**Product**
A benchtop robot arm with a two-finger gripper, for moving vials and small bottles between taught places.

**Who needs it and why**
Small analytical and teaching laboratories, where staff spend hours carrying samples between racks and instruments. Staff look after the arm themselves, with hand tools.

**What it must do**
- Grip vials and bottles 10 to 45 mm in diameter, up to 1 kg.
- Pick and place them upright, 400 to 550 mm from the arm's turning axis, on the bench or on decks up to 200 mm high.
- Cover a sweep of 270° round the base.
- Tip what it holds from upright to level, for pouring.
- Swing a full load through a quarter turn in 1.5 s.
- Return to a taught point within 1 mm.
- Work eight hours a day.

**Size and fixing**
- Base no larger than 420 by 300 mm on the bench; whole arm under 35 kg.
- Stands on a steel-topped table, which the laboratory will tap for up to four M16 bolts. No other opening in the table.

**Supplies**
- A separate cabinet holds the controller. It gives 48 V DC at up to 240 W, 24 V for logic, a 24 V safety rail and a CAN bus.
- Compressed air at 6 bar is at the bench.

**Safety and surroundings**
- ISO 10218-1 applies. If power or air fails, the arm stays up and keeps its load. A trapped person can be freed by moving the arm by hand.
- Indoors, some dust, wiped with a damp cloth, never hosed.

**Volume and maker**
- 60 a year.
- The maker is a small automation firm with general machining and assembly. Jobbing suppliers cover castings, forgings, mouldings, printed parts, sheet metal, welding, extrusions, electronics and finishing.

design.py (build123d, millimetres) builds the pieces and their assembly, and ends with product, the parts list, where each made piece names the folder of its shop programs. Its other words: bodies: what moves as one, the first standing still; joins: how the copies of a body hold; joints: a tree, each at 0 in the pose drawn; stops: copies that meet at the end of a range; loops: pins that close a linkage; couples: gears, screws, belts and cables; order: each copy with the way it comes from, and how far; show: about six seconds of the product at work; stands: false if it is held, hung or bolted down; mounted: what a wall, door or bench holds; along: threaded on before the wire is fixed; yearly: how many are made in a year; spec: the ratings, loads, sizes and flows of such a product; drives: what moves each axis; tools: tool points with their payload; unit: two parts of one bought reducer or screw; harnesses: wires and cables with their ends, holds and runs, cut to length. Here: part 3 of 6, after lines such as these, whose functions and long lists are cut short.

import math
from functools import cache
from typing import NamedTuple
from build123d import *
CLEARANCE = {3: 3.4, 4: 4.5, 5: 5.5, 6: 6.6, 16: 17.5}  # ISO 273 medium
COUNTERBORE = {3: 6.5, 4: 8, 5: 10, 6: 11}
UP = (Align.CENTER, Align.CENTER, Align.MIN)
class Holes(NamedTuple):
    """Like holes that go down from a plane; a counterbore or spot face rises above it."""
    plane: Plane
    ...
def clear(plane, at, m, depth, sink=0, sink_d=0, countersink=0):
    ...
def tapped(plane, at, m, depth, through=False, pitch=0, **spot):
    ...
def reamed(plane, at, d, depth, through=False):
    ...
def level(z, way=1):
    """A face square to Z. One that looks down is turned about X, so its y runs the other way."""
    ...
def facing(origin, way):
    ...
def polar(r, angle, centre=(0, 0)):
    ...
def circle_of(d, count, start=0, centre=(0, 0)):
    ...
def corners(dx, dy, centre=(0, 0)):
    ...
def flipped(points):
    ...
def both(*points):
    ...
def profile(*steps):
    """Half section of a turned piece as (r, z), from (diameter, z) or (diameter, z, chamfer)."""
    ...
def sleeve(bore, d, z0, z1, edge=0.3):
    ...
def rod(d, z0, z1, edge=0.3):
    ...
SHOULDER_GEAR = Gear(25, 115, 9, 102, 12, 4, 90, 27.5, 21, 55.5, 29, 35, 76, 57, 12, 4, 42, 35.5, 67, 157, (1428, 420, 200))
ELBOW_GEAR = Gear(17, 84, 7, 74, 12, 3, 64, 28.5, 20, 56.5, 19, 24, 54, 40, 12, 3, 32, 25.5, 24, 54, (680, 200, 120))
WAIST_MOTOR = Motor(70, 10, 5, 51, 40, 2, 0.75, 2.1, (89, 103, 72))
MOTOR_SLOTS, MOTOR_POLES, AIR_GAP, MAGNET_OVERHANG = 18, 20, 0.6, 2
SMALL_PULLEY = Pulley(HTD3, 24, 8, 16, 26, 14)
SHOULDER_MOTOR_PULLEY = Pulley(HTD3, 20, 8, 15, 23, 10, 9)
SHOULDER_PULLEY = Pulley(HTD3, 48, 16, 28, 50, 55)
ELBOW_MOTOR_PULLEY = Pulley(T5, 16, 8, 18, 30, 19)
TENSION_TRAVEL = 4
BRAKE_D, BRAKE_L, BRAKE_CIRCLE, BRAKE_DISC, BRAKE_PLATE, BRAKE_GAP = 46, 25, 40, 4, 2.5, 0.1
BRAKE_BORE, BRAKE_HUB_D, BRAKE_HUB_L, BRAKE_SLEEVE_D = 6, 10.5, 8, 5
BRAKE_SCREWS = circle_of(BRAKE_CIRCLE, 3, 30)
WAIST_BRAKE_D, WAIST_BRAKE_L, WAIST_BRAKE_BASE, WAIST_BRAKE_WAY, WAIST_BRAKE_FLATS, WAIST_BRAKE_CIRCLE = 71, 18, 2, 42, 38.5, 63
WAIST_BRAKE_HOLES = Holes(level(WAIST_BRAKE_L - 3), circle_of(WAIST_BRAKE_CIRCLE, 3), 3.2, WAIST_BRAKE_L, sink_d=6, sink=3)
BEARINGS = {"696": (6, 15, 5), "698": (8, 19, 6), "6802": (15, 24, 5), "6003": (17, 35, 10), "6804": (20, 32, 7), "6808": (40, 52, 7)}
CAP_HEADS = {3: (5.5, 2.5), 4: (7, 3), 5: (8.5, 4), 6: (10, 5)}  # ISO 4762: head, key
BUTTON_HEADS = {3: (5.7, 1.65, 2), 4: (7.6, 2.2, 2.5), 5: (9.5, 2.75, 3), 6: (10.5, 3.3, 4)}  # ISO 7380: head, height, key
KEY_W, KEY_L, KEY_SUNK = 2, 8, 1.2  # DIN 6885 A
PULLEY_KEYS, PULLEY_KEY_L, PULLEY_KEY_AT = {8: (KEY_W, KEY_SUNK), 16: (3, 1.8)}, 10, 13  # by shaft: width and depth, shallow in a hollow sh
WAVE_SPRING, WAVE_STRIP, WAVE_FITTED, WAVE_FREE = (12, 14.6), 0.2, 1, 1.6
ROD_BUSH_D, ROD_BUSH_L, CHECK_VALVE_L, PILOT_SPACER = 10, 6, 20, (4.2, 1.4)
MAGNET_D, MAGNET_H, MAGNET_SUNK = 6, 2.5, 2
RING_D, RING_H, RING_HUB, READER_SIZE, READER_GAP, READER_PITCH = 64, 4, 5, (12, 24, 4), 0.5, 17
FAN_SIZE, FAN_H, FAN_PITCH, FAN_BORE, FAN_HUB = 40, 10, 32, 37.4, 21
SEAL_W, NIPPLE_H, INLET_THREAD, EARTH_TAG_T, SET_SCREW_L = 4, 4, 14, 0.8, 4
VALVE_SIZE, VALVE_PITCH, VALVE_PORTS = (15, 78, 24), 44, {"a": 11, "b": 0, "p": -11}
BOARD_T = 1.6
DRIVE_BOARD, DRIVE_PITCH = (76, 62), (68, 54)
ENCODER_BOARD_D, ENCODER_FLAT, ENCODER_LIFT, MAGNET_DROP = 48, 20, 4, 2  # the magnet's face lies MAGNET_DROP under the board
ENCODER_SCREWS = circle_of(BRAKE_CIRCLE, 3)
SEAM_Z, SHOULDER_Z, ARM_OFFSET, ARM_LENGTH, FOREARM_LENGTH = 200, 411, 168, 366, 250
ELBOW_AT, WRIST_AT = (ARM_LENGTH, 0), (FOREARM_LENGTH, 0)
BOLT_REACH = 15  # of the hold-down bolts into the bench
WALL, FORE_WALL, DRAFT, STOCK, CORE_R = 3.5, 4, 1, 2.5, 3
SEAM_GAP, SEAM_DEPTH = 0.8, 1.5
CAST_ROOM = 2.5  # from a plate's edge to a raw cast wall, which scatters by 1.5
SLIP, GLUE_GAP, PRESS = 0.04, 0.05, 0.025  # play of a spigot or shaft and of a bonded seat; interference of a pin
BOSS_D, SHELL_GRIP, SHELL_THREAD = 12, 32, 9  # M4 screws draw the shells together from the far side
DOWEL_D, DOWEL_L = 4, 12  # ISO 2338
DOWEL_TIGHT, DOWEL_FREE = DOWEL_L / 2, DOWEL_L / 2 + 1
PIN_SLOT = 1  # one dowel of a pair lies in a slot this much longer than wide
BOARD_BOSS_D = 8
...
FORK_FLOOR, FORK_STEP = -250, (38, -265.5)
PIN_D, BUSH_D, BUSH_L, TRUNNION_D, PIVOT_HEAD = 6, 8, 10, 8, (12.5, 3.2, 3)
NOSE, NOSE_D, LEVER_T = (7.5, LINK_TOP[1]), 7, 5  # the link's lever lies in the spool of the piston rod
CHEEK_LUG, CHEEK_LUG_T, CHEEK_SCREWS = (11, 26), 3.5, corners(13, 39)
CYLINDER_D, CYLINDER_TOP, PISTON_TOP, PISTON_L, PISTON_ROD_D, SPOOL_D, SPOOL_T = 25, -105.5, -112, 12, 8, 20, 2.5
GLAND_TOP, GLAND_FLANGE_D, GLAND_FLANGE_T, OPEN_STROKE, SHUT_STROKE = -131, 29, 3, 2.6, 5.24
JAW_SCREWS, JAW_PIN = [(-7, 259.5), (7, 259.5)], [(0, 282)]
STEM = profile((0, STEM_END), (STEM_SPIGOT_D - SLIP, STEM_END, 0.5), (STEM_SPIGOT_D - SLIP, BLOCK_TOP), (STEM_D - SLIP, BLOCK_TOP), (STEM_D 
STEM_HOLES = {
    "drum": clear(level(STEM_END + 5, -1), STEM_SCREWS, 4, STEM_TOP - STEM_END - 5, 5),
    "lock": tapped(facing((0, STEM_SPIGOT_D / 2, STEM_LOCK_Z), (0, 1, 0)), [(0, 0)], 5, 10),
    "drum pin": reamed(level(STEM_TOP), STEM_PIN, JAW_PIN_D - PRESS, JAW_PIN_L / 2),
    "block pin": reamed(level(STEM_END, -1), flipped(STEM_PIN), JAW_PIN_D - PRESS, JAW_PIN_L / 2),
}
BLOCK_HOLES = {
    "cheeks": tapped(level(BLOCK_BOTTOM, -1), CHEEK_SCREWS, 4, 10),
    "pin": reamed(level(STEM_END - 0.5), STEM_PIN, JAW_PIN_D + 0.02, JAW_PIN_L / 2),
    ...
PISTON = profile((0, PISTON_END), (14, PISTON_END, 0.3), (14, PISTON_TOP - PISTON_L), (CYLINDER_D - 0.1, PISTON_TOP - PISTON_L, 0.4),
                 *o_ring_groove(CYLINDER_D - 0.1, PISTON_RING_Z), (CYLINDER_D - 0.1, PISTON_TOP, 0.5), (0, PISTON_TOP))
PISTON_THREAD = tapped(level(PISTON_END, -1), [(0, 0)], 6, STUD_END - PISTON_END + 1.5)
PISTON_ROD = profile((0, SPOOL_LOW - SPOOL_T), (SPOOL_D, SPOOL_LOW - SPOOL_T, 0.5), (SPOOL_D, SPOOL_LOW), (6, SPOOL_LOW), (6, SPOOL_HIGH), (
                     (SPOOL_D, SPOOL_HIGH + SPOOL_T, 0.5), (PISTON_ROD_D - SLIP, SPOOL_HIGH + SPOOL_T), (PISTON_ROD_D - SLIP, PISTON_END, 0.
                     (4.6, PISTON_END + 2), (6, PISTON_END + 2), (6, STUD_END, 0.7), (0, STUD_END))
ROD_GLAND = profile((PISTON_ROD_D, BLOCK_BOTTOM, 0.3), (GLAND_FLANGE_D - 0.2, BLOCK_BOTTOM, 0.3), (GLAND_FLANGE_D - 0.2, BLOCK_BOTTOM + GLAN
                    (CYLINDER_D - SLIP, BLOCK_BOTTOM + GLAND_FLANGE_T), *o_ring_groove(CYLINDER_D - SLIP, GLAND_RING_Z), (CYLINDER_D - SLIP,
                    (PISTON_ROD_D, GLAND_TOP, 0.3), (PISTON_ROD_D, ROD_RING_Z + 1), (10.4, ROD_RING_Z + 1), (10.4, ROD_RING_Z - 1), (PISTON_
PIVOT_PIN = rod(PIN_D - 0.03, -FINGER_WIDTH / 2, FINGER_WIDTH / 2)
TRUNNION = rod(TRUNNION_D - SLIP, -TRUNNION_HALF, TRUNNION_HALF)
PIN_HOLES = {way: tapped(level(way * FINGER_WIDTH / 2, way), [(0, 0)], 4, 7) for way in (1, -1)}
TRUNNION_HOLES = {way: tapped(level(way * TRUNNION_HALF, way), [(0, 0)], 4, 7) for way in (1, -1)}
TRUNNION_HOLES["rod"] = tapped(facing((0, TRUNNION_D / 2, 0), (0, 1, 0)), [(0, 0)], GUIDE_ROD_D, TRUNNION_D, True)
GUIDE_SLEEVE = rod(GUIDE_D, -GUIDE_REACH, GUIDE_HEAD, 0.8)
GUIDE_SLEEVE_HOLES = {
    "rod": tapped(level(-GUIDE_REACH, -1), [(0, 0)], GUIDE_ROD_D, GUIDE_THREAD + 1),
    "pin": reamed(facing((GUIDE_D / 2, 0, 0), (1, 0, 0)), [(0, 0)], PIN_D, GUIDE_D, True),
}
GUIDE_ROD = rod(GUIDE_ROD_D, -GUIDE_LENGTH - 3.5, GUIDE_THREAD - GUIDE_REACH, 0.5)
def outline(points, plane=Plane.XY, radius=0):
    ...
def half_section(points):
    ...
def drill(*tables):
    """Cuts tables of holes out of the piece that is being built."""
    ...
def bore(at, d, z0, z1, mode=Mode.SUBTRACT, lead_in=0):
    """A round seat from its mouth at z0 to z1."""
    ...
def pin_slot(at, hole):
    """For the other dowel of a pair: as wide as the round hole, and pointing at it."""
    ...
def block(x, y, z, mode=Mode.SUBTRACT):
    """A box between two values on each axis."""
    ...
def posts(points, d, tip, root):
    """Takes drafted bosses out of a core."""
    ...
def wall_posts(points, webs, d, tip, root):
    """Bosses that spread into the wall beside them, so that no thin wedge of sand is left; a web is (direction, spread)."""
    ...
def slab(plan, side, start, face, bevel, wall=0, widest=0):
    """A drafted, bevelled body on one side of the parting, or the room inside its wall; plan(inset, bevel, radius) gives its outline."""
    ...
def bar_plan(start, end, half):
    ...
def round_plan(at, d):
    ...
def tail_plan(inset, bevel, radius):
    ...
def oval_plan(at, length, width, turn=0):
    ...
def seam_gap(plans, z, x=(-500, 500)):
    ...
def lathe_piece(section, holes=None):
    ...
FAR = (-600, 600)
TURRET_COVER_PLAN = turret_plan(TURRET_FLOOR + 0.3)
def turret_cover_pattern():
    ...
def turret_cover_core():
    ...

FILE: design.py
def make_turret_cover():
    with BuildPart() as cover:
        add(turret_cover_pattern())
        add(turret_cover_core(), mode=Mode.SUBTRACT)
        block(FAR, FAR, (0, 10))
        block(FAR, (FAR[0], TURRET_COVER_SOLE), FAR)
        extrude(seam_gap([TURRET_COVER_PLAN], 0), -2 * SEAM_GAP, mode=Mode.SUBTRACT)
        drill(*TURRET_COVER_HOLES.values())
    return cover.part


def turret_room(slide=0):
    """What a plate may fill inside the turret's cover, if it slides so far to tension the belt."""
    return Pos(*polar(-slide, SHOULDER_BELT_ANGLE)) * TURRET_COVER_PLAN(WALL + CAST_ROOM, 0, 0)


def make_shoulder_motor_plate():
    with BuildPart() as plate:
        with BuildSketch():
            add(outline([(-TURRET_R, TURRET_FLOOR), (-33, TURRET_FLOOR), (-24, -20), (-24, 2), (-42, 28), (-42, TURRET_R), (-TURRET_R, TURRET_R)]))
            add(turret_room(SHOULDER_TAKE_UP), mode=Mode.INTERSECT)
            fillet(vertices(), 3)
            with Locations(*[polar((SHOULDER_SLACK - SHOULDER_TAKE_UP) / 2, SHOULDER_BELT_ANGLE, at) for at in MOUNT_POSTS]):  # the plate slides to tension the belt
                SlotCenterToCenter(SHOULDER_TAKE_UP + SHOULDER_SLACK, CLEARANCE[4], rotation=SHOULDER_BELT_ANGLE, mode=Mode.SUBTRACT)
            with Locations(SHOULDER_MOTOR_AT):
                Circle(SHOULDER_MOTOR_PULLEY.flange_d / 2 + 0.5, mode=Mode.SUBTRACT)
            with Locations(*[Pos(*SHOULDER_MOTOR_AT) * Rot(0, 0, SHOULDER_BELT_ANGLE + 45) * Pos(*p) for p in SERVO_SCREWS]):
                Circle(CLEARANCE[4] / 2, mode=Mode.SUBTRACT)
        extrude(amount=MOUNT_T)
    return plate.part


TRAY_HOLES = {"boards": tapped(level(MOUNT_T), corners(*DRIVE_PITCH, TURRET_BOARD_AT) + ENCODER_SCREWS, 3, MOUNT_T, True),
              "dowels": reamed(level(MOUNT_T), TRAY_POSTS[::2], SPIGOT_D, MOUNT_T, True)}


def make_board_tray():
    with BuildPart() as tray:
        with BuildSketch():
            add(outline([(-19, -33), (61, -33), (69, TURRET_FLOOR), (87, TURRET_FLOOR), (73.5, -20), (73.5, TURRET_R), (42, TURRET_R), (42, 45), (30, 33), (-19, 33)]))
            add(turret_room(), mode=Mode.INTERSECT)
            fillet(vertices(), 3)
            with Locations(TRAY_POSTS[1]):
                Circle(CLEARANCE[4] / 2, mode=Mode.SUBTRACT)
            Circle(SHOULDER_PULLEY.hub_d / 2 + 1.5, mode=Mode.SUBTRACT)
        extrude(amount=MOUNT_T)
        drill(*TRAY_HOLES.values())
    return tray.part


def make_post_spacer():
    return lathe_piece(POST_SPACER)


def make_tray_dowel():
    return lathe_piece(TRAY_DOWEL)


def make_shoulder_hub():
    return lathe_piece(SHOULDER_HUB, HUB_HOLES)


# ---------------------------------------------------------------- upper arm
BEAM_PLAN, PANEL_PLAN, DRUM_PLAN = bar_plan(0, ARM_LENGTH, ARM_HALF), bar_plan(-PANEL_END, PANEL_NOSE, PANEL_HALF), round_plan(ELBOW_AT, DRUM_D)
ARM_SEAM = [tail_plan, PANEL_PLAN, BEAM_PLAN]


def arm_body(side, wall):
    with BuildPart() as body:
        add(slab(tail_plan, side, -STOCK, TAIL_FACE, ARM_BEVEL, wall))
        add(slab(BEAM_PLAN, side, -STOCK, ARM_FACE, ARM_BEVEL, wall))
        if side > 0:
            add(slab(bar_plan(-PANEL_END, PANEL_END, PANEL_HALF) if wall else PANEL_PLAN, side, -STOCK, PANEL_FACE, PANEL_BEVEL, wall))
            add(slab(DRUM_PLAN, side, DRUM_SEAM - STOCK, DRUM_FACE, DRUM_BEVEL, wall, DRUM_SEAM))
        else:
            add(slab(PANEL_PLAN, side, -STOCK, ARM_FACE + 2, ARM_BEVEL, wall))
            add(slab(DRUM_PLAN, side, -STOCK, DRUM_END, DRUM_BEVEL, wall, -DRUM_SEAM))
    return body.part


@cache
def arm_inner_pattern():
    with BuildPart() as body:
        add(arm_body(-1, 0))
        add(slab(round_plan((0, 0), HUB_PAD_D), -1, ARM_FACE - 10, HUB_SEAT + 2, 1, widest=HUB_SEAT))
    return body.part


@cache
def arm_inner_core():
    with BuildPart() as core:
        add(arm_body(-1, WALL))
        posts([(0, 0)], HUB_PAD_D - 6, HUB_PAD_T - HUB_SEAT, -HUB_SEAT)
        bore((0, 0), HUB_BORE - 12, 0, WALL - HUB_SEAT, Mode.ADD)
        block(FAR, FAR, (-DRUM_END, ELBOW_WALL - ELBOW_SEAT))
        bore(ELBOW_AT, ELBOW_GEAR.body_d - 2 * STOCK, 0, -DRUM_END, Mode.ADD)
        posts(PANEL_SCREWS, BOSS_D, STOCK, -TAIL_FACE)
        posts(ELBOW_POSTS, BOSS_D - 3, STOCK, -TAIL_FACE)
        wall_posts(ARM_SCREWS, ARM_WEBS, BOSS_D, STOCK, -TAIL_FACE)
        wall_posts(ARM_PINS + DRUM_PINS, ARM_PIN_WEBS, BOSS_D - 3, STOCK, -DRUM_END)
        posts([ARM_BUTTON], BUTTON_BOSS_D, BUTTON_WALL + 1 - TAIL_FACE, -TAIL_FACE)
        posts(ARM_BOARD_SCREWS, BOARD_BOSS_D, ARM_BOARD_Z + 1.5, -TAIL_FACE)
        posts(ARM_CLIPS, BOSS_D - 3, ARM_CLIP_Z + 1.5, -TAIL_FACE)
        for x in ARM_RIBS:
            block((x - WALL / 2, x + WALL / 2), FAR, (-ARM_FACE, WALL + RIB_H - ARM_FACE))
        _, y, z = DRUM_PORT
        block((DRUM_STEP, FAR[1]), (y - PORT_WALL, DRUM_D), (z - 19, z + 19))
    return core.part


def intake(z):
    with BuildSketch(Plane.XY.offset(z)) as slots:
        with Locations(ELBOW_MOTOR_AT):
            with GridLocations(GRILLE_PITCH, 0, INTAKE_SLOTS, 1):
                RectangleRounded(GRILLE_SLOT, INTAKE_HEIGHT, INTAKE_R)
    return slots.sketch


def make_arm_inner_shell():
    with BuildPart() as shell:
        add(arm_inner_pattern())
        add(arm_inner_core(), mode=Mode.SUBTRACT)
        block(FAR, FAR, (0, 10))
        block((DRUM_STEP, FAR[1]), FAR, (DRUM_SEAM, 10))
        bore((0, 0), HUB_D, -HUB_SEAT - 2, -HUB_SEAT)
        bore(ELBOW_AT, ELBOW_RECESS_D, -DRUM_END, -ELBOW_SEAT)
        bore(ELBOW_AT, ELBOW_GEAR.body_d, -ELBOW_SEAT, -ARM_FACE, lead_in=0.5)
        extrude(intake(-TAIL_FACE), 2 * WALL, mode=Mode.SUBTRACT)
        drill(*ARM_INNER_HOLES.values())
    return shell.part


@cache
def arm_outer_pattern():
    with BuildPart() as body:
        add(arm_body(1, 0))
        block((0, DRUM_STEP - STOCK), FAR, (-STOCK, -30))
        ramp = [(PANEL_END - 1, PANEL_FACE), (PANEL_NOSE - 1, ARM_FACE + 1), (PANEL_NOSE + 1, ARM_FACE + 0.5), (PANEL_NOSE + 1, PANEL_FACE)]
        extrude(outline(ramp, Plane.XZ), TAIL_HALF, both=True, mode=Mode.SUBTRACT)
    return body.part


@cache
def arm_outer_core():
    with BuildPart() as core:
        add(arm_body(1, WALL))
        wall_posts(ARM_SCREWS, ARM_WEBS, BOSS_D - 2, -STOCK, TAIL_FACE)
        posts(PANEL_SCREWS, BOSS_D, -STOCK, PANEL_FACE)
        posts(PANEL_SCREWS, PANEL_SINK_D + 6, PANEL_FACE - PANEL_SINK - WALL, PANEL_FACE)
        wall_posts(ARM_PINS, ARM_PIN_WEBS, BOSS_D - 3, -STOCK, TAIL_FACE)
        wall_posts(DRUM_PINS, ARM_PIN_WEBS[1:], BOSS_D - 3, DRUM_SEAM - STOCK, DRUM_FACE)
        posts([(0, 0)], BADGE_D + 7, PANEL_FACE - BADGE_SUNK - 3, PANEL_FACE)
        posts([ELBOW_AT], STEADY_D + 6, STEADY_SEAT - STEADY_WALL, DRUM_FACE)
        for name in ("cover low", "cover high"):
            holes = ARM_OUTER_HOLES[name]
            posts(holes.at, BOSS_D, holes.plane.origin.Z - holes.depth, DRUM_FACE)
        with Locations((*GRILLE_AT, TAIL_FACE - GRILLE_WALL)):
            Box(GRILLE_LENGTH + 8, GRILLE_HEIGHT + 8, 10, align=UP, mode=Mode.SUBTRACT)
        x, y, z = ARM_PORT
        block((x - 16, x + 16), (y + PORT_WALL, -TAIL_HALF), (-STOCK, z + 16))
    return core.part


def port_land():
    """The flat on which the conduit's collar seats."""
    with BuildSketch() as land:
        with Locations(ARM_PORT[:2]):
            RectangleRounded(COLLAR_D + 18, 20, 8.5, align=(Align.CENTER, Align.MAX))
    return land.sketch


def make_arm_outer_shell():
    with BuildPart() as shell:
        add(arm_outer_pattern())
        add(arm_outer_core(), mode=Mode.SUBTRACT)
        block(FAR, FAR, (-30, DRUM_SEAM))
        block((FAR[0], DRUM_STEP + 0.2), FAR, (-30, 0))
        extrude(seam_gap(ARM_SEAM, 0, (FAR[0], DRUM_STEP - 4)), SEAM_GAP, mode=Mode.SUBTRACT)
        extrude(seam_gap([DRUM_PLAN], DRUM_SEAM), SEAM_GAP, mode=Mode.SUBTRACT)
        bore((0, 0), BADGE_D, PANEL_FACE, PANEL_FACE - BADGE_SUNK)
        bore(ELBOW_AT, STEADY_D + STEADY_ROOM, DRUM_FACE, STEADY_SEAT)
        bore(ELBOW_AT, STEADY_HUB_D + STEADY_ROOM, STEADY_SEAT, 0, lead_in=0.5)
        with BuildSketch(Plane.XY.offset(TAIL_FACE)):
            with Locations(GRILLE_AT):
                RectangleRounded(GRILLE_LENGTH, GRILLE_HEIGHT, GRILLE_R)
        extrude(amount=-GRILLE_WALL, mode=Mode.SUBTRACT)
        with BuildSketch():
            with Locations(*ARM_PINS):
                SlotCenterToCenter(PIN_SLOT, DOWEL_D + 0.02)
        extrude(amount=DOWEL_FREE, mode=Mode.SUBTRACT)
        extrude(port_land(), 2 * ARM_PORT[2], mode=Mode.SUBTRACT)
        drill(*ARM_OUTER_HOLES.values())
    return shell.part


def servo_slots(at, pulley):
    """Openings in which a servo slides to tension its belt."""
    with BuildSketch() as slots:
        with Locations(at):
            SlotCenterToCenter(TENSION_TRAVEL, pulley.flange_d + 1)
            with Locations(*SERVO_SCREWS):
                SlotCenterToCenter(TENSION_TRAVEL, CLEARANCE[4])
    return slots.sketch


def make_elbow_motor_plate():
    (x0, y0), (x1, y1), rim, fan = ELBOW_POSTS[0], ELBOW_POSTS[-1], 7, FAN_SIZE / 2 + 4
    with BuildPart() as plate:
        with BuildSketch():
            add(outline([(x1 + rim, y1 + rim), (x0 - rim, y1 + rim), (x0 - rim, FAN_AT[1] + fan), (FAN_AT[0] - fan, FAN_AT[1] + fan),
                         (FAN_AT[0] - fan, FAN_AT[1] - fan), (x0 - rim, FAN_AT[1] - fan), (x1 + rim, y0 - rim)], radius=4))
            add(servo_slots(ELBOW_MOTOR_AT, ELBOW_MOTOR_PULLEY), mode=Mode.SUBTRACT)
            with Locations(*ELBOW_POSTS):
                Circle(CLEARANCE[4] / 2, mode=Mode.SUBTRACT)
            with Locations(FAN_AT):
                Circle(FAN_SIZE / 2 - 2, mode=Mode.SUBTRACT)
        extrude(amount=MOUNT_T)
        drill(*FAN_HOLES.values())
    return plate.part


FAN_HOLES = {"fan": tapped(level(MOUNT_T), corners(FAN_PITCH, FAN_PITCH, FAN_AT), 3, MOUNT_T, True), "duct": tapped(level(MOUNT_T), DUCT_LEGS, 3, MOUNT_T, True)}


def make_filter_mat():
    with BuildPart() as mat:
        with BuildSketch():
            RectangleRounded(*FILTER_SIZE[:2], 3)
        extrude(amount=FILTER_SIZE[2])
    return mat.part


FILTER_COVER_HOLES = clear(level(FILTER_COVER[2]), ELBOW_POSTS, 4, FILTER_COVER[2])
DUCT_FOOT, DUCT_BORE = ELBOW_MOTOR_Z + MOUNT_T, FAN_SIZE - 5
DUCT_HOLES = clear(level(DUCT_FLOOR + DUCT_WALL), DUCT_LEGS, 3, DUCT_TOP - DUCT_FOOT)


def make_filter_cover():
    with BuildPart() as cover:
        with BuildSketch():
            with Locations(ELBOW_MOTOR_AT):
                RectangleRounded(*FILTER_COVER[:2], 5)
        extrude(amount=FILTER_COVER[2])
        chamfer(cover.edges().group_by(Axis.Z)[-1], 1)
        with BuildSketch():
            with Locations(ELBOW_MOTOR_AT):
                RectangleRounded(*FILTER_SIZE[:2], 3)
        extrude(amount=FILTER_ROOM, mode=Mode.SUBTRACT)
        extrude(intake(0), FILTER_COVER[2], mode=Mode.SUBTRACT)
        drill(FILTER_COVER_HOLES)
    return cover.part


def make_fan_duct():
    with BuildPart() as duct:
        with BuildSketch(Plane.XY.offset(DUCT_FLOOR)):
            with Locations(GRILLE_AT):
                RectangleRounded(*DUCT_SIZE, GRILLE_R)
        extrude(amount=DUCT_TOP - DUCT_FLOOR)
        offset(amount=-DUCT_WALL, openings=duct.faces().sort_by(Axis.Z)[-1])
        for at in DUCT_LEGS:
            bore(at, DUCT_LEG_D, DUCT_FOOT, DUCT_FLOOR, Mode.ADD)
        bore(FAN_AT, DUCT_BORE + 2 * DUCT_WALL, DUCT_FOOT + FAN_H + DUCT_PLAY, DUCT_FLOOR, Mode.ADD)  # the throat ends just over the fan
        bore(FAN_AT, DUCT_BORE, DUCT_FOOT, DUCT_TOP)
        with Locations(*GRILLE_BARS):
            Cylinder((GRILLE_BAR_D + GLUE_GAP) / 2, GRILLE_HEIGHT, mode=Mode.SUBTRACT)
        drill(DUCT_HOLES)
    return duct.part


def make_grille_bar():
    with BuildPart() as bar:
        Cylinder(GRILLE_BAR_D / 2, DUCT_SIZE[1])
    return bar.part


def make_shoulder_cap():
    return lathe_piece(BADGE)


def make_elbow_ring():
    return lathe_piece(ELBOW_RING)


def make_elbow_bearing_carrier():
    return lathe_piece(ELBOW_CARRIER, ELBOW_CARRIER_HOLES)


def elbow_stop_plan():
    with BuildSketch() as plan:
        Circle(ELBOW_STOP_R + ELBOW_STOP_WIDTH / 2)
        Circle(ELBOW_STOP_R - ELBOW_STOP_WIDTH / 2, mode=Mode.SUBTRACT)
        apex = (BUFFER_L / math.sin(math.radians(ELBOW_STOP_HALF)), 0)  # each end lies parallel to the lug's flank as it meets
        add(outline([apex, *both(polar(DRUM_D, ELBOW_STOP_HALF, apex), (-DRUM_D, DRUM_D))]), mode=Mode.SUBTRACT)
    return plan.sketch


def make_elbow_stop():
    with BuildPart() as stop:
        extrude(elbow_stop_plan(), ELBOW_STOP_H)
        block(FAR, (-ELBOW_STOP_NOTCH / 2, ELBOW_STOP_NOTCH / 2), (ELBOW_STOP_SOLE, ELBOW_STOP_H))
        extrude(pin_slot(STOP_PIN_PLACES[0], ELBOW_STOP_HOLES["pin"]), -ELBOW_STOP_HOLES["pin"].depth, mode=Mode.SUBTRACT)
        drill(*ELBOW_STOP_HOLES.values())
    return stop.part


def cover_plan(cover, inset, z):
    """Round at the joint, with two corner radii at the far end and straight sides tangent to both."""
    corner = (cover.start + cover.corner, cover.half - cover.corner)
    reach = math.dist(corner, (cover.centre, 0))
    touch = math.degrees(math.atan2(corner[1], corner[0] - cover.centre) - math.acos((cover.r - cover.corner) / reach))
    front, back, end = polar(cover.r - inset, touch, (cover.centre, 0)), polar(cover.corner - inset, touch, corner), (cover.start + inset, corner[1])
    with BuildSketch(Plane.XY.offset(z)) as plan:
        with BuildLine():
            Line(front, back)
            RadiusArc(back, end, inset - cover.corner)
            mirror(about=Plane.XZ)
            Line(end, (end[0], -end[1]))
            ThreePointArc((front[0], -front[1]), (cover.centre + cover.r - inset, 0), front)
        make_face()
    return plan.sketch


def belt_cover(cover, post_ends):
    with BuildPart() as piece:
        extrude(cover_plan(cover, 0, cover.low + COVER_REBATE_H), cover.top - cover.low - COVER_REBATE_H, dir=(0, 0, 1))
        fillet(piece.edges().group_by(Axis.Z)[-1], COVER_BEVEL)
        with Locations((cover.axis, 0)):
            add(lathe_piece(rod(DISC_D + 2 * COVER_REBATE_H, cover.low, cover.step + COVER_REBATE_H, DISC_BEVEL)), mode=Mode.SUBTRACT)
        extrude(cover_plan(cover, COVER_REBATE, cover.low), cover.top - cover.low - COVER_WALL, dir=(0, 0, 1))  # the skirt stands on a narrower lip
        extrude(cover_plan(cover, COVER_WALL, cover.low), cover.top - cover.low - COVER_WALL, dir=(0, 0, 1), mode=Mode.SUBTRACT)
        with Locations((cover.axis, 0)):
            add(lathe_piece(rod(DISC_D - 0.5, cover.low - 10, cover.step, DISC_BEVEL - 0.5)), mode=Mode.SUBTRACT)
        for at, z in zip(cover.screws, post_ends):
            bore(at, BOSS_D, z, cover.top - 1, Mode.ADD)
            bore(at, BOSS_D + 2, cover.top - COVER_SINK - COVER_WALL, cover.top - 1, Mode.ADD)
        drill(clear(level(cover.top - COVER_SINK), cover.screws, 5, cover.top - cover.low, COVER_SINK))
    return piece.part


def make_elbow_cover():
    return belt_cover(ELBOW_COVER, (ARM_FACE, DRUM_FACE))


def make_wrist_cover():
    return belt_cover(WRIST_COVER, (FORE_FACE, FORE_FACE))


# ---------------------------------------------------------------- forearm
ROOT_PLAN, FORE_PLAN, DISC_PLAN = bar_plan(ROOT_START, ROOT_END, ROOT_HALF), bar_plan(0, FOREARM_LENGTH, FORE_HALF), round_plan(WRIST_AT, DISC_D)
FORE_SEAM = [ROOT_PLAN, FORE_PLAN]


def lug_plan(inset, bevel, radius):
    less = inset + bevel
    return outline(both(*[(x + way * less, -x * math.tan(math.radians(ELBOW_LUG_HALF)) - less) for x, way in zip(ELBOW_LUG, (1, -1))]))


def trough(side, grown):
    """The belt's way through the disc's face."""
    plan = oval_plan((FOREARM_LENGTH - DISC_D / 4, 0), DISC_D / 2 + TROUGH_D + 2 * grown, TROUGH_D + 2 * grown)
    return slab(plan, -side, -DISC_FACE - 1, grown - FORE_FACE, 2, widest=-DISC_FACE)


@cache
def forearm_pattern(side):
    with BuildPart() as body:
        add(slab(DISC_PLAN, side, -STOCK, DISC_FACE, DISC_BEVEL, widest=DISC_INNER))
        add(trough(side, 0), mode=Mode.SUBTRACT)
        add(slab(FORE_PLAN, side, -STOCK, FORE_FACE, FORE_BEVEL))
        add(slab(ROOT_PLAN, side, -STOCK, ROOT_FACE, ROOT_BEVEL))
        if side > 0:
            add(slab(round_plan((0, 0), FORE_BOSS_D), 1, ROOT_FACE - 1, FORE_SEAT + PILOT_H + STOCK, 1, widest=FORE_SEAT))
            add(slab(lug_plan, 1, ROOT_FACE - 1, ROOT_FACE + ELBOW_LUG_H, 1, widest=ROOT_FACE + 4))
    return body.part

@cache
def forearm_core(side):
    clear_d = WRIST_DRUM_D + 2 * WRIST_GAP
    with BuildPart() as core:
        add(slab(ROOT_PLAN, side, -STOCK, ROOT_FACE + (WALL - FORE_WALL if side > 0 else 0), ROOT_BEVEL, FORE_WALL))  # thicker under flange and stop lug
        add(slab(FORE_PLAN, side, -STOCK, FORE_FACE, FORE_BEVEL, FORE_WALL))
        bore(WRIST_AT, clear_d + 2 * FORE_WALL, -DISC_FACE, DISC_FACE)
        block((FORE_HORN - 9, FAR[1]), FAR, FAR)
        add(slab(DISC_PLAN, side, -STOCK, DISC_FACE + WALL - DISC_WALL, DISC_BEVEL, FORE_WALL, DISC_INNER))
        add(trough(side, FORE_WALL), mode=Mode.SUBTRACT)
        posts(DISC_BOSSES, BOSS_D + 2, side * (CARRIER_SEAT - STOCK), side * DISC_FACE)
        wall_posts(FORE_SCREWS, FORE_WEBS, BOSS_D, -side * STOCK, side * ROOT_FACE)
        wall_posts(FORE_PINS, FORE_PIN_WEBS, BOSS_D - 3, -side * STOCK, side * ROOT_FACE)
        bore(WRIST_AT, clear_d, -side * (STOCK + 1), side * (DISC_INNER - STOCK), Mode.ADD)
        block((FORE_HORN, FAR[1]), FAR, (-side * (STOCK + 1), side * (DISC_INNER - STOCK)), Mode.ADD)
        if side > 0:
            bore((0, 0), FORE_BOSS_D - 16, 0, FORE_SEAT - FORE_BOSS_T, Mode.ADD)
            posts([WRIST_MOTOR_AT], CAN_D, WRIST_MOTOR_Z - 1.5, FORE_FACE)
            posts(FORE_BOARD_SCREWS, BOARD_BOSS_D, FORE_BOARD_Z - 1.5, ROOT_FACE)
            posts(VALVE_SCREWS, BOARD_BOSS_D, VALVE_Z - 1.5, FORE_FACE)
        else:
            block((170, 200), (9, 27), (-CARRIER_SEAT - 2, FORE_WALL + 1 - FORE_FACE), Mode.ADD)  # way for the wrist encoder's lead
            posts([FORE_BUTTON], BUTTON_BOSS_D, BUTTON_WALL + 1 - ROOT_FACE, -ROOT_FACE)
            for (x, y, z), half, wall in ((FORE_PORT, 19, PORT_WALL), (LAMP_AT, 11, GLAND_THREAD), (GLAND_AT, 13, GLAND_THREAD)):
                block((x - half, x + half), (y - wall, ROOT_HALF), (z + half, -ROOT_FACE))
        posts(WRIST_COVER.screws, BOSS_D - 3, side * (FORE_FACE - FORE_NEAR_HOLES["cover"].depth), side * FORE_FACE)
    return core.part


def forearm_shell(side):
    with BuildPart() as shell:
        add(forearm_pattern(side))
        add(forearm_core(side), mode=Mode.SUBTRACT)
        block(FAR, FAR, (0, -side * 10))
        block((FORE_HORN, FAR[1]), FAR, (0, side * DISC_INNER))
        bore(WRIST_AT, WRIST_DRUM_D + 2 * WRIST_GAP, 0, side * DISC_INNER)
        bore(WRIST_AT, CARRIER_D, side * DISC_INNER, side * CARRIER_SEAT)
    return shell.part


def make_forearm_near_shell():
    with BuildPart() as shell:
        add(forearm_shell(1))
        top = FORE_SEAT + 10
        revolve(half_section(profile((0, top), (FORE_BOSS_D + 4, top), (FORE_BOSS_D + 4, FORE_SEAT), *pilot(ELBOW_GEAR, FORE_SEAT, 1), (0, FORE_SEAT - SHAFT_ROOM))),
                Axis.Z, mode=Mode.SUBTRACT)
        bore(WRIST_MOTOR_AT, CAN_D + TENSION_TRAVEL, 0, WRIST_MOTOR_Z)
        bore(WRIST_AT, SMALL_PULLEY.flange_d + 2, CARRIER_SEAT, DISC_FACE)
        extrude(servo_slots(WRIST_MOTOR_AT, SMALL_PULLEY), DISC_FACE, mode=Mode.SUBTRACT)
        drill(*FORE_NEAR_HOLES.values())
    return shell.part


def make_forearm_far_shell():
    with BuildPart() as shell:
        add(forearm_shell(-1))
        extrude(seam_gap(FORE_SEAM, 0), -SEAM_GAP, mode=Mode.SUBTRACT)
        with BuildSketch():
            with Locations(SERVICE_AT):
                SlotOverall(*SERVICE_SIZE)
        extrude(amount=-DISC_FACE, mode=Mode.SUBTRACT)
        extrude(pin_slot(FORE_PINS[0], FORE_FAR_HOLES["pin"]), -DOWEL_FREE, mode=Mode.SUBTRACT)
        drill(*FORE_FAR_HOLES.values())
    return shell.part


def make_ferrule(section=FERRULE):
    with BuildPart() as ferrule:
        revolve(half_section(section), Axis.Z)
        with BuildSketch():  # spanner flats all round the neck
            Circle(FERRULE_D / 2 + 1)
            RegularPolygon(FERRULE_FLATS / 2, FERRULE_FACETS, major_radius=False, mode=Mode.SUBTRACT)
        extrude(amount=FERRULE_NECK_L, mode=Mode.SUBTRACT)
    return ferrule.part


def make_flanged_ferrule():
    return make_ferrule(FLANGED_FERRULE)


def make_hose_gland():
    return lathe_piece(GLAND)


# ---------------------------------------------------------------- servo and input shafts
def make_servo_housing():
    return lathe_piece(SERVO_CAN, SERVO_CAN_HOLES)


def make_servo_end_shield():
    return lathe_piece(SERVO_SHIELD, SERVO_SHIELD_HOLES)


KEY_SEAT = Plane((BRAKE_BORE / 2 - KEY_SUNK, 0, BRAKE_Z + BRAKE_HUB_L / 2), (0, 0, 1), (1, 0, 0))


def pulley_key_seat(d, z, side=1):
    """A quarter turn from the flat on which the set screw bears."""
    return Plane((0, side * (d / 2 - PULLEY_KEYS[d][1]), z), (0, 0, 1), (0, side, 0))


def keyway(seat, length, width):
    with BuildSketch(seat) as slot:
        SlotOverall(length, width)
    return slot.sketch


NOSE_KEY_SEAT = pulley_key_seat(SMALL_PULLEY.bore, -PULLEY_GAP - PULLEY_KEY_AT, -1)


def make_magnet_holder():
    return lathe_piece(MAGNET_HOLDER)


def make_servo_shaft():
    with BuildPart() as shaft:
        revolve(half_section(SERVO_SHAFT), Axis.Z)
        block((SMALL_PULLEY.bore / 2 - FLAT_DEPTH, CAN_D), FAR, SERVO_FLAT)
        for seat, length in ((KEY_SEAT, KEY_L), (NOSE_KEY_SEAT, PULLEY_KEY_L)):
            extrude(keyway(seat, length, KEY_W), KEY_W, mode=Mode.SUBTRACT)
    return shaft.part


def input_shaft(sizes):
    with BuildPart() as shaft:
        revolve(half_section(sizes.section), Axis.Z)
        block((sizes.d / 2 - FLAT_DEPTH, sizes.d), FAR, sizes.flat)
        extrude(keyway(pulley_key_seat(sizes.d, *sizes.key), PULLEY_KEY_L, PULLEY_KEYS[sizes.d][0]), sizes.d, mode=Mode.SUBTRACT)
        drill(sizes.holes)
    return shaft.part


def make_shoulder_input_shaft():
    return input_shaft(SHOULDER_SHAFT)


def make_elbow_input_shaft():
    return input_shaft(ELBOW_SHAFT)


def make_wrist_input_shaft():
    return input_shaft(WRIST_SHAFT)


def make_shoulder_sense_rod():
    return lathe_piece(SHOULDER_ROD)


def make_elbow_sense_rod():
    return lathe_piece(ELBOW_ROD)


def make_drive_board():
    with BuildPart() as board:
        with BuildSketch():
            RectangleRounded(*DRIVE_BOARD, 3)
            with Locations(*corners(*DRIVE_PITCH)):
                Circle(1.6, mode=Mode.SUBTRACT)
        extrude(amount=BOARD_T)
    return board.part


def make_encoder_board():
    with BuildPart() as board:
        with BuildSketch():
            Circle(ENCODER_BOARD_D / 2)
            RegularPolygon(ENCODER_FLAT, 3, major_radius=False, align=None, mode=Mode.INTERSECT)
            with Locations(*ENCODER_SCREWS):
                Circle(PILOT_SPACER[0] / 2 + 0.05, mode=Mode.SUBTRACT)
        extrude(amount=BOARD_T)
    return board.part


# ---------------------------------------------------------------- wrist and gripper
def make_wrist_gear_carrier():
    return lathe_piece(GEAR_CARRIER, GEAR_CARRIER_HOLES)


def make_wrist_bearing_carrier():
    return lathe_piece(BEARING_CARRIER, BEARING_CARRIER_HOLES)


def make_wrist_drum():
    with BuildPart() as drum:
        revolve(half_section(WRIST_DRUM), Axis.Z)
        with BuildSketch(WRIST_DRUM_HOLES["stem"].plane):
            Circle(STEM_D / 2)
        extrude(amount=5, mode=Mode.SUBTRACT)
        drill(*WRIST_DRUM_HOLES.values())
    return drum.part


def make_wrist_axle():
    return lathe_piece(WRIST_AXLE, WRIST_AXLE_HOLES)


def make_stem():
    return lathe_piece(STEM, STEM_HOLES)


def make_gripper_block():
    with BuildPart() as body:
        with BuildSketch(Plane.XY.offset(BLOCK_BOTTOM)):
            RectangleRounded(BLOCK_X, BLOCK_Y, BLOCK_EDGE)
        extrude(amount=BLOCK_TOP - BLOCK_BOTTOM)
        bore((0, 0), STEM_SPIGOT_D, BLOCK_TOP, STEM_END - 0.5, lead_in=0.5)
        bore((0, 0), GLAND_FLANGE_D, BLOCK_BOTTOM, BLOCK_BOTTOM + GLAND_FLANGE_T)
        bore((0, 0), CYLINDER_D, BLOCK_BOTTOM + GLAND_FLANGE_T, CYLINDER_TOP, lead_in=0.8)
        drill(*BLOCK_HOLES.values())
    return body.part


def make_piston():
    return lathe_piece(PISTON, {"rod": PISTON_THREAD})


def make_piston_rod():
    return lathe_piece(PISTON_ROD)


def make_rod_gland():
    return lathe_piece(ROD_GLAND)


def cheek_side():
    with BuildSketch(Plane.YZ) as side:
        add(outline(CHEEK_OUTLINE + [(-y, z) for y, z in CHEEK_OUTLINE[::-1]]))
        fillet([v for v in side.vertices() if v.Y < BLOCK_BOTTOM - 1], CHEEK_R)
    return side.sketch


CHEEK_HOLES = {
    "pins": reamed(Plane.YZ.offset(FINGER_WIDTH / 2), [(s * y, z) for s in (1, -1) for y, z in (LINK_TOP, GUIDE_TOP)], PIN_D, (FINGER_WIDTH - FORK) / 2, True),
    "lugs": clear(level(BLOCK_BOTTOM - CHEEK_LUG_T, -1), CHEEK_SCREWS[2:], 4, CHEEK_LUG_T, countersink=9),  # ISO 10642
}


def make_cheek_plate():
    with BuildPart() as cheek:
        extrude(Pos(FORK / 2, 0, 0) * cheek_side(), (FINGER_WIDTH - FORK) / 2, dir=(1, 0, 0))
        for side in (-1, 1):
            block((SIDE_PLAY, FORK / 2), [side * y for y in CHEEK_LUG], (BLOCK_BOTTOM - CHEEK_LUG_T, BLOCK_BOTTOM), Mode.ADD)
        drill(*CHEEK_HOLES.values())
    return cheek.part


def inside_corners(sketch):
    """The corners of a flat outline that a cutter leaves round."""
    face = sketch.face()
    return [v for v in sketch.vertices() if sum(face.is_inside(polar(0.2, a, (v.X, v.Y))) for a in range(5, 360, 10)) > 19]


def link_side():
    with BuildSketch(Plane.YZ) as side:
        SlotCenterPoint((Vector(LINK_TOP) + Vector(LINK_BOTTOM)) / 2, LINK_TOP, 2 * LINK_R)
        with Locations(NOSE):
            Rectangle(LINK_TOP[0] - NOSE[0], LEVER_T, align=(Align.MIN, Align.CENTER))
            Circle(NOSE_D / 2)
        fillet(inside_corners(side), MILL_R)
    return side.sketch


LINK_HOLES = {"bushes": reamed(Plane.YZ.offset(LINK_WIDTH / 2), [LINK_TOP, LINK_BOTTOM], BUSH_D, LINK_WIDTH, True)}


def make_finger_link():
    with BuildPart() as link:
        extrude(link_side(), LINK_WIDTH / 2, both=True)
        drill(*LINK_HOLES.values())
    return link.part


def carrier_side():
    with BuildSketch(Plane.YZ) as side:
        add(outline(CARRIER_OUTLINE))
        SlotCenterPoint((Vector(LINK_BOTTOM) + Vector(GUIDE_BOTTOM)) / 2, LINK_BOTTOM, 2 * EAR_R)
        fillet(inside_corners(side), MILL_R + 1)
        with Locations(EAR_WAIST_AT):
            Circle(EAR_WAIST_R, mode=Mode.SUBTRACT)
    return side.sketch


CARRIER_HOLES = {
    "link": reamed(Plane.YZ.offset(FINGER_WIDTH / 2), [LINK_BOTTOM], PIN_D, FINGER_WIDTH, True),
    "guide": reamed(Plane.YZ.offset(FINGER_WIDTH / 2), [GUIDE_BOTTOM], TRUNNION_D, FINGER_WIDTH, True),
    "jaw": clear(facing((0, JAW_BACK, 0), (0, -1, 0)), flipped(JAW_SCREWS), 3, FORK_STEP[0] - JAW_BACK),
    "pin": reamed(facing((0, JAW_BACK, 0), (0, -1, 0)), flipped(JAW_PIN), JAW_PIN_D + 0.02, JAW_PIN_L / 2 + 1),
}


def make_finger_carrier():
    with BuildPart() as carrier:
        extrude(carrier_side(), FINGER_WIDTH / 2, both=True)
        block((-FORK / 2, FORK / 2), FAR, (FORK_FLOOR, 0))
        with BuildSketch(Plane.XY.offset(FORK_STEP[1])):
            with Locations((0, FORK_STEP[0])):
                RectangleRounded(FORK, 2 * FORK, MILL_R, align=(Align.CENTER, Align.MIN))
        extrude(amount=FORK_FLOOR - FORK_STEP[1], mode=Mode.SUBTRACT)
        drill(*CARRIER_HOLES.values())
    return carrier.part


JAW_OUTLINE = [(s * w / 2, z) for s in (1, -1) for w, z in ((JAW_WIDTH, JAW_TOP), (JAW_WIDTH, JAW_KNEE), (JAW_TIP_WIDTH, JAW_TIP))[::s]]
PAD_SEAT = Plane.XZ.offset(-JAW_FACE - PAD_T)
JAW_HOLES = {
    "screws": tapped(facing((0, JAW_BACK, 0), (0, 1, 0)), JAW_SCREWS, 3, 6),
    "pin": reamed(facing((0, JAW_BACK, 0), (0, 1, 0)), JAW_PIN, JAW_PIN_D - PRESS, JAW_PIN_L / 2),
}


def make_jaw():
    with BuildPart() as jaw:
        extrude(outline(JAW_OUTLINE, PAD_SEAT), JAW_BACK - JAW_FACE - PAD_T, dir=(0, 1, 0))
        face = JAW_FACE + PAD_T
        extrude(outline([(-VEE, face), (VEE, face), (0, face + VEE_DEPTH)]), 1 - JAW_TIP, both=True, mode=Mode.SUBTRACT)
        drill(*JAW_HOLES.values())
    return jaw.part


def make_jaw_pad():
    with BuildPart() as pad:
        extrude(outline(JAW_OUTLINE), PAD_T, dir=(0, 0, 1))
        block((-VEE, VEE), FAR, FAR)  # here the sheet is pressed into the jaw's V
        fold = [(-VEE, 0), (0, -VEE_DEPTH), (VEE, 0)]
        extrude(outline(fold + [(x, z + PAD_T) for x, z in fold[::-1]], Plane.XZ.offset(-JAW_TOP)), JAW_TOP - JAW_TIP, dir=(0, -1, 0))
    return pad.part


def make_pivot_pin():
    return lathe_piece(PIVOT_PIN, PIN_HOLES)


def make_trunnion():
    return lathe_piece(TRUNNION, TRUNNION_HOLES)


def make_guide_sleeve():
    return lathe_piece(GUIDE_SLEEVE, GUIDE_SLEEVE_HOLES)


def make_guide_rod():
    return lathe_piece(GUIDE_ROD)


# ---------------------------------------------------------------- bought parts
def hexagon(flats, z=0):
    with BuildSketch(Plane.XY.offset(z)) as sketch:
        RegularPolygon(flats / 2, 6, major_radius=False)
    return sketch.sketch


def shank(m, length):
    return [(0, -length), (m, -length, min(0.12 * m, 0.6)), (m, 0)]


def keyed(section, key, top, depth):
    """A turned screw with its hexagon socket."""
    with BuildPart() as screw:
        revolve(half_section(section), Axis.Z)
        extrude(hexagon(key, top), -depth, mode=Mode.SUBTRACT)
    return screw.part


def hex_body(section, flats, z0, z1):
    """A turned fitting with a hexagon between two heights."""
    with BuildPart() as fitting:
        revolve(half_section(section), Axis.Z)
        with BuildSketch(Plane.XY.offset(z0)):
            Circle(flats)
            RegularPolygon(flats / 2, 6, major_radius=False, mode=Mode.SUBTRACT)
        extrude(amount=z1 - z0, mode=Mode.SUBTRACT)
    return fitting.part


@cache
def make_cap_screw(m, length):
    head, key = CAP_HEADS[m]
    return keyed(profile(*shank(m, length), (head, 0), (head, m, m / 10), (0, m)), key, m, 0.55 * m)


@cache
def make_button_screw(m, length, head=None):
    d, height, key = head or BUTTON_HEADS[m]
    rim, crown = (d / 2, 0.15 * height), (0.65 * key, height)
    with BuildPart() as screw:
        with BuildSketch(Plane.XZ):
            with BuildLine():
                Polyline(crown, (0, height), *profile(*shank(m, length), (d, 0)), rim)
                RadiusArc(rim, crown, -0.6 * d)
            make_face()
        revolve(axis=Axis.Z)
        extrude(hexagon(key, height), -0.6 * height, mode=Mode.SUBTRACT)
    return screw.part


@cache
def make_countersunk_screw(m, length):
    return keyed(profile(*shank(m, length)[:2], (m, -0.62 * m), (2.24 * m, 0), (0, 0)), BUTTON_HEADS[m][2], 0, 0.45 * m)


@cache
def make_set_screw(m, length):
    return keyed(profile(*shank(m, length), (0, 0)), m / 2, 0, 0.4 * length)

@cache
def make_bench_bolt():
    return hex_body(profile(*shank(16, FOOT_H - BENCH_SINK + BOLT_REACH), (27.6, 0, 0.5), (27.6, 10, 1.5), (0, 10)), 24, 0, 10)


@cache
def make_dowel(d=DOWEL_D, length=DOWEL_L):
    return lathe_piece(rod(d, 0, length, d / 10))


@cache
def make_ring(bore_d, d, length):
    """Spacers and bushes."""
    return lathe_piece(sleeve(bore_d, d, 0, length))


@cache
def make_insert():
    return lathe_piece(sleeve(4, 5, -INSERT_L, 0, 0.1))


@cache
def make_standoff(m, length, stud=0):
    flats = CAP_HEADS[m][0]
    core = [(m, length - 2 * m - 1), (0, length - 2 * m - 1), *shank(m, stud)] if stud else [(m, 0)]
    return hex_body(profile((1.14 * flats, 0, 0.3), (1.14 * flats, length, 0.3), (m, length), *core), flats, 0, length)


@cache
def make_lock_nut():
    return hex_body(sleeve(FERRULE_M, 27.4, 0, NUT_H), NUT_FLATS, 0, NUT_H)


@cache
def make_bearing_ring(code, inner):
    bore_d, d, width = BEARINGS[code]
    race, seat, row, edge = bore_d + 0.32 * (d - bore_d), bore_d, 0.4 * width, 0.2
    if not inner:
        race, seat, row, edge = race + 0.5, d, row + 0.1, 0.3
    low, high = (width - row) / 2, (width + row) / 2
    return lathe_piece(profile((seat, 0, edge), (race, 0, edge), (race, low), (race + 1.5, low), (race + 1.5, high), (race, high), (race, width, edge), (seat, width, edge)))


@cache
def make_cup_washer():
    d = PANEL_SINK_D - 0.1
    return lathe_piece(profile((6.4, 0), (d, 0, 0.3), (d, PANEL_SINK, 0.3), (COUNTERBORE[6], PANEL_SINK, 0.3), (COUNTERBORE[6], CUP_FLOOR), (6.4, CUP_FLOOR)))


@cache
def make_o_ring(bore_d, cord):
    with BuildPart() as ring:
        Torus((bore_d + cord) / 2, cord / 2)
    return ring.part


def make_face_seal(gear):
    """V-ring, drawn free: it is stretched onto a gear's body, and its lip is bent back by the face of the next link."""
    d, z = 0.975 * gear.body_d, gear.out_z + 0.5
    return lathe_piece(profile((d, z - 6.5), (d + 9, z - 6.5), (d + 9, z - 4), (d + 4, z - 3.5), (d + 11, z - 1.2), (d + 11, z), (d + 9, z), (d, z - 2.5)))


def make_shoulder_seal():
    """Drawn free: over size outside, and under size at the lip."""
    bore_d, d = HUB_NECK_D - 0.8, SHOULDER_GEAR.body_d + 0.3
    return lathe_piece(profile((d, 0, 0.3), (d, SEAL_W, 0.3), (bore_d + 2, SEAL_W), (bore_d, 2), (bore_d, 1), (bore_d + 2, 1), (bore_d + 3, 3), (d - 2.5, 3), (d - 2.5, 0)))


@cache
def make_magnet():
    return lathe_piece(rod(MAGNET_D, 0, MAGNET_H, 0.2))


@cache
def make_key(width=KEY_W, length=KEY_L):
    with BuildPart() as key:
        extrude(keyway(Plane.XY, length, width), width)
    return key.part


@cache
def make_wave_spring():
    return lathe_piece(sleeve(*WAVE_SPRING, 0, WAVE_FITTED, WAVE_STRIP / 2))


@cache
def make_encoder_spacer():
    d, top = PILOT_SPACER[0], ENCODER_LIFT + PILOT_SPACER[1]
    return lathe_piece(profile((3.1, 0), (6, 0, 0.2), (6, ENCODER_LIFT), (d, ENCODER_LIFT), (d, top), (3.1, top)))


def pole_ring_thread(bore_d):
    return tapped(facing((-bore_d / 2 - RING_HUB, 0, RING_H + RING_HUB / 2), (-1, 0, 0)), [(0, 0)], 3, RING_HUB + 0.5, True)


def make_pole_ring(bore_d):
    hub, top = bore_d + 2 * RING_HUB, RING_H + RING_HUB
    return lathe_piece(profile((bore_d, 0, 0.3), (RING_D, 0, 0.3), (RING_D, RING_H, 0.3), (hub, RING_H), (hub, top, 0.3), (bore_d, top, 0.3)),
                       {"screw": pole_ring_thread(bore_d)})


def gear_threads(gear):
    """The tapped holes in a gear's output and input."""
    output = tapped(level(gear.out_z), circle_of(gear.out_circle, gear.out_bolts), gear.out_m, 1.5 * gear.out_m, True)
    return output, tapped(level(gear.in_z, -1), circle_of(gear.in_circle, 6), 3, 4.5, True)


def gear_flange(gear):
    return clear(level(gear.flange_t), circle_of(gear.circle, gear.bolts), gear.bolt_m, gear.flange_t)


def make_gear_housing(gear):
    way, room, top = gear.shaft_d + 0.9, gear.out_d + 0.9, gear.out_z - 1
    return lathe_piece(profile((way, -gear.depth), (gear.body_d, -gear.depth, 0.8), (gear.body_d, 0), (gear.flange_d, 0, 0.3), (gear.flange_d, gear.flange_t, 0.3),
                               (gear.body_d, gear.flange_t), (gear.body_d, top, 0.8), (room, top), (room, 2), (way, 2)), {"flange": gear_flange(gear)})


def make_gear_output(gear):
    way, seat = gear.shaft_d + 0.9, gear.shaft_d + 5
    return lathe_piece(profile((way, 2.3), (gear.out_d, 2.3, 0.5), (gear.out_d, gear.out_z, 0.5), (seat, gear.out_z, 0.3), (seat, gear.out_z - 2), (way, gear.out_z - 2)),
                       {"output": gear_threads(gear)[0]})


def make_gear_input(gear):
    shoulder, top = -gear.depth - 0.4, gear.out_z + 1
    return lathe_piece(profile((gear.bore, gear.in_z), (gear.in_d, gear.in_z, 0.4), (gear.in_d, shoulder), (gear.shaft_d, shoulder), (gear.shaft_d, top, 0.5),
                               (gear.bore, top, 0.5)), {"input": gear_threads(gear)[1]})


@cache
def make_stator(motor):
    with BuildPart() as stack:
        with BuildSketch():
            Circle(motor.d / 2)
            Circle(motor.gap_d / 2, mode=Mode.SUBTRACT)
            with PolarLocations(motor.gap_d / 2, MOTOR_SLOTS, 180 / MOTOR_SLOTS):
                Rectangle(2.4, 1.2, mode=Mode.SUBTRACT)
        extrude(amount=motor.stack)
    return stack.part


@cache
def make_windings(motor):
    inner, outer = motor.gap_d + 2.6, motor.d - 2 * motor.rim
    with BuildPart() as windings:
        for root, end in ((0, -motor.winding), (motor.stack, motor.stack + motor.winding)):
            revolve(half_section(profile((inner, root), (outer, root), (outer, end, 0.8), (inner, end, 0.8))), Axis.Z)
            with Locations((0, 0, end)):
                with PolarLocations((outer + inner) / 4, MOTOR_SLOTS, 180 / MOTOR_SLOTS):
                    Box(outer - inner, 0.8, 1.5 * motor.winding, mode=Mode.SUBTRACT)
    return windings.part


@cache
def make_rotor(motor):
    r = motor.gap_d / 2 - AIR_GAP
    with BuildPart() as rotor:
        with BuildSketch(Plane.XY.offset(-MAGNET_OVERHANG)):
            Circle(r)
            Circle(motor.bore / 2 + GLUE_GAP / 2, mode=Mode.SUBTRACT)
            with PolarLocations(r, MOTOR_POLES):
                Rectangle(r - motor.bore / 2, 0.5, mode=Mode.SUBTRACT)
        extrude(amount=motor.stack + 2 * MAGNET_OVERHANG)
    return rotor.part


@cache
def make_brake_body():
    way = BRAKE_HUB_D + 1
    with BuildPart() as body:
        revolve(half_section(sleeve(way, BRAKE_D, BRAKE_DISC + BRAKE_PLATE + BRAKE_GAP, BRAKE_L, 0.4)), Axis.Z)
        for at in BRAKE_SCREWS:
            bore(at, BRAKE_SLEEVE_D, 0, BRAKE_L / 2, Mode.ADD)
            bore(at, 3.2, 0, BRAKE_L)
        drill(BRAKE_THREADS)
    return body.part


@cache
def make_brake_plate():
    return lathe_piece(sleeve(BRAKE_HUB_D + 1, BRAKE_D - 1, BRAKE_DISC, BRAKE_DISC + BRAKE_PLATE, 0.1),
                       {"sleeves": Holes(level(BRAKE_L), BRAKE_SCREWS, BRAKE_SLEEVE_D + 0.4, BRAKE_L)})


@cache
def make_brake_disc():
    d = BRAKE_CIRCLE - BRAKE_SLEEVE_D - 2
    with BuildPart() as disc:
        revolve(half_section(profile((BRAKE_BORE, 0, 0.3), (d, 0), (d, BRAKE_DISC), (BRAKE_HUB_D, BRAKE_DISC), (BRAKE_HUB_D, BRAKE_HUB_L), (BRAKE_BORE, BRAKE_HUB_L))), Axis.Z)
        block((0, BRAKE_BORE / 2 + 1), (-KEY_W / 2, KEY_W / 2), (0, BRAKE_HUB_L))
    return disc.part


WAIST_ARMATURE_Z = WAIST_BRAKE_BASE + BRAKE_DISC


def make_waist_brake_body():
    with BuildPart() as body:
        for z0, z1 in ((0, WAIST_BRAKE_BASE), (WAIST_ARMATURE_Z + BRAKE_PLATE + BRAKE_GAP, WAIST_BRAKE_L)):
            revolve(half_section(sleeve(WAIST_BRAKE_WAY, WAIST_BRAKE_D, z0, z1)), Axis.Z)
        for at in WAIST_BRAKE_HOLES.at:
            bore(at, BRAKE_SLEEVE_D, 0, WAIST_BRAKE_L, Mode.ADD)
        drill(WAIST_BRAKE_HOLES)
    return body.part


def make_waist_brake_plate():
    return lathe_piece(sleeve(WAIST_BRAKE_WAY, WAIST_BRAKE_D - 1, WAIST_ARMATURE_Z, WAIST_ARMATURE_Z + BRAKE_PLATE, 0.1),
                       {"sleeves": WAIST_BRAKE_HOLES._replace(d=BRAKE_SLEEVE_D + 0.4)})


def make_waist_brake_disc():
    with BuildPart() as disc:
        with BuildSketch(Plane.XY.offset(WAIST_BRAKE_BASE)):
            Circle((WAIST_BRAKE_CIRCLE - BRAKE_SLEEVE_D - 2) / 2)
        extrude(amount=BRAKE_DISC)
        with BuildSketch():
            Circle((WAIST_MOTOR.bore + SLIP) / 2)
            Rectangle(WAIST_BRAKE_FLATS, WAIST_BRAKE_D, mode=Mode.INTERSECT)
        extrude(amount=WAIST_BRAKE_L, mode=Mode.SUBTRACT)
    return disc.part


def pulley_thread(pulley):
    return tapped(facing((pulley.hub_d / 2, 0, pulley.form.hub / 2), (1, 0, 0)), [(0, 0)], 4, (pulley.hub_d - pulley.bore) / 2 + 1, True)


@cache
def make_pulley(pulley):
    form, tip = pulley.form, pulley.r - pulley.form.land
    (mouth, bottom, depth), low, high = form.groove, form.hub + form.flange, pulley.length - form.flange
    rim = [(2 * tip, high), (pulley.flange_d, high), (pulley.flange_d, pulley.length)] if pulley.flanges == 2 else [(2 * tip, pulley.length, 0.5)]
    key, sunk = PULLEY_KEYS[pulley.bore]
    with BuildPart() as wheel:
        revolve(half_section(profile((pulley.bore, 0, 0.3), (pulley.hub_d, 0, 0.3), (pulley.hub_d, form.hub), (pulley.flange_d, form.hub), (pulley.flange_d, low),
                                     (2 * tip, low), *rim, (pulley.bore, pulley.length, 0.3))), Axis.Z)
        with BuildSketch(Plane.XY.offset(low)):
            with PolarLocations(tip, pulley.teeth, pulley.phase):
                add(outline(both((0.1, mouth / 2), (-depth, bottom / 2))))
        extrude(amount=rim[0][1] - low, mode=Mode.SUBTRACT)
        block((-key / 2, key / 2), (0, pulley.bore / 2 + key - sunk + 0.2), (0, pulley.length))
        drill(pulley_thread(pulley))
    return wheel.part


def make_belt(first, second, centres, teeth):
    """In place round its pulleys: the first at the origin, with a tooth at its far point, the second along X."""
    form, lean = first.form, math.asin((first.r - second.r) / centres)
    wrap, run = first.r * (math.pi / 2 + lean), centres * math.cos(lean)
    half, (root, tip, height) = wrap + run + second.r * (math.pi / 2 - lean), form.tooth

    def point(s, h):
        """s along the pitch line from the first pulley's far point, h outside it."""
        if not 0 <= s <= half:
            return flipped([point(-s if s < 0 else 2 * half - s, h)])[0]
        if s > wrap + run:
            return polar(second.r + h, math.degrees((half - s) / second.r), (centres, 0))
        return polar(max(s - wrap, 0), -math.degrees(lean), polar(first.r + h, 180 - math.degrees(min(s, wrap) / first.r)))

    flanks = ((-root / 2, 0), (-tip / 2, height), (tip / 2, height), (root / 2, 0))
    with BuildPart() as belt:
        with BuildSketch(Plane.XY.offset(first.middle)):
            with BuildLine():
                for s0, s1 in ((-wrap, wrap), (wrap + run, 2 * half - wrap - run)):
                    ThreePointArc(point(s0, form.back), point((s0 + s1) / 2, form.back), point(s1, form.back))
                    Line(point(s1, form.back), point(s1 + run, form.back))
            make_face()
            add(outline([point(2 * half * k / teeth + u, -form.land - h) for k in range(teeth) for u, h in flanks]), mode=Mode.SUBTRACT)
        extrude(amount=form.width / 2, both=True)
    return belt.part


def make_reader():
    with BuildPart() as reader:
        with BuildSketch():
            RectangleRounded(*READER_SIZE[:2], 1.5)
            with GridLocations(0, READER_PITCH, 1, 2):
                Circle(1.6, mode=Mode.SUBTRACT)
        extrude(amount=READER_SIZE[2])
    return reader.part


def make_fan_frame():
    with BuildPart() as frame:
        with BuildSketch():
            RectangleRounded(FAN_SIZE, FAN_SIZE, 3.4)
            Circle(FAN_BORE / 2, mode=Mode.SUBTRACT)
            with Locations(*corners(FAN_PITCH, FAN_PITCH)):
                Circle(1.75, mode=Mode.SUBTRACT)
        extrude(amount=FAN_H)
        with BuildSketch():  # the motor's base on three struts
            Circle(FAN_HUB / 2)
            with PolarLocations(FAN_BORE / 4, 3, 60):
                Rectangle(FAN_BORE / 2 + 0.5, 3.8)
        extrude(amount=2)
    return frame.part


def make_fan_rotor():
    with BuildPart() as rotor:
        revolve(half_section(rod(FAN_HUB, 2.4, FAN_H - 0.5, 0.6)), Axis.Z)
        with Locations((0, 0, 6)):
            with PolarLocations(13.4, 7):
                Box(8, 8, 0.7, rotation=(40, 0, 0))
    return rotor.part


VALVE_INLET = tapped(level(VALVE_SIZE[2]), [(0, VALVE_PORTS["p"])], 5, 5.5, True)


def make_check_valve():
    """Shuts in the air of the gripper's cylinder when the supply fails."""
    return hex_body(profile((2, -4), *shank(5, 4)[1:], (9.1, 0, 0.3), (9.1, 6, 0.3), (7.8, 6), (7.8, CHECK_VALVE_L, 0.5), (4, CHECK_VALVE_L, 0.3), (4, 9), (2, 9)), 8, 0, 6)


def make_valve():
    width, length, height = VALVE_SIZE
    with BuildPart() as valve:
        Box(width, VALVE_PITCH + 8, height, align=UP)
        with Locations((0, 0, 2)):  # a coil at each end
            Box(width - 1, length, height - 4, align=UP)
        drill(Holes(level(height), both((0, VALVE_PITCH / 2)), 3.2, height), Holes(level(height), [(0, y) for y in VALVE_PORTS.values()], 3, 12), VALVE_INLET)
    return valve.part


def make_lamp_body():
    return lathe_piece(profile(*shank(LAMP_M, LAMP_DEPTH), (LAMP_BEZEL_D, 0), (LAMP_BEZEL_D, LAMP_BEZEL_H, 0.5), (0, LAMP_BEZEL_H)))
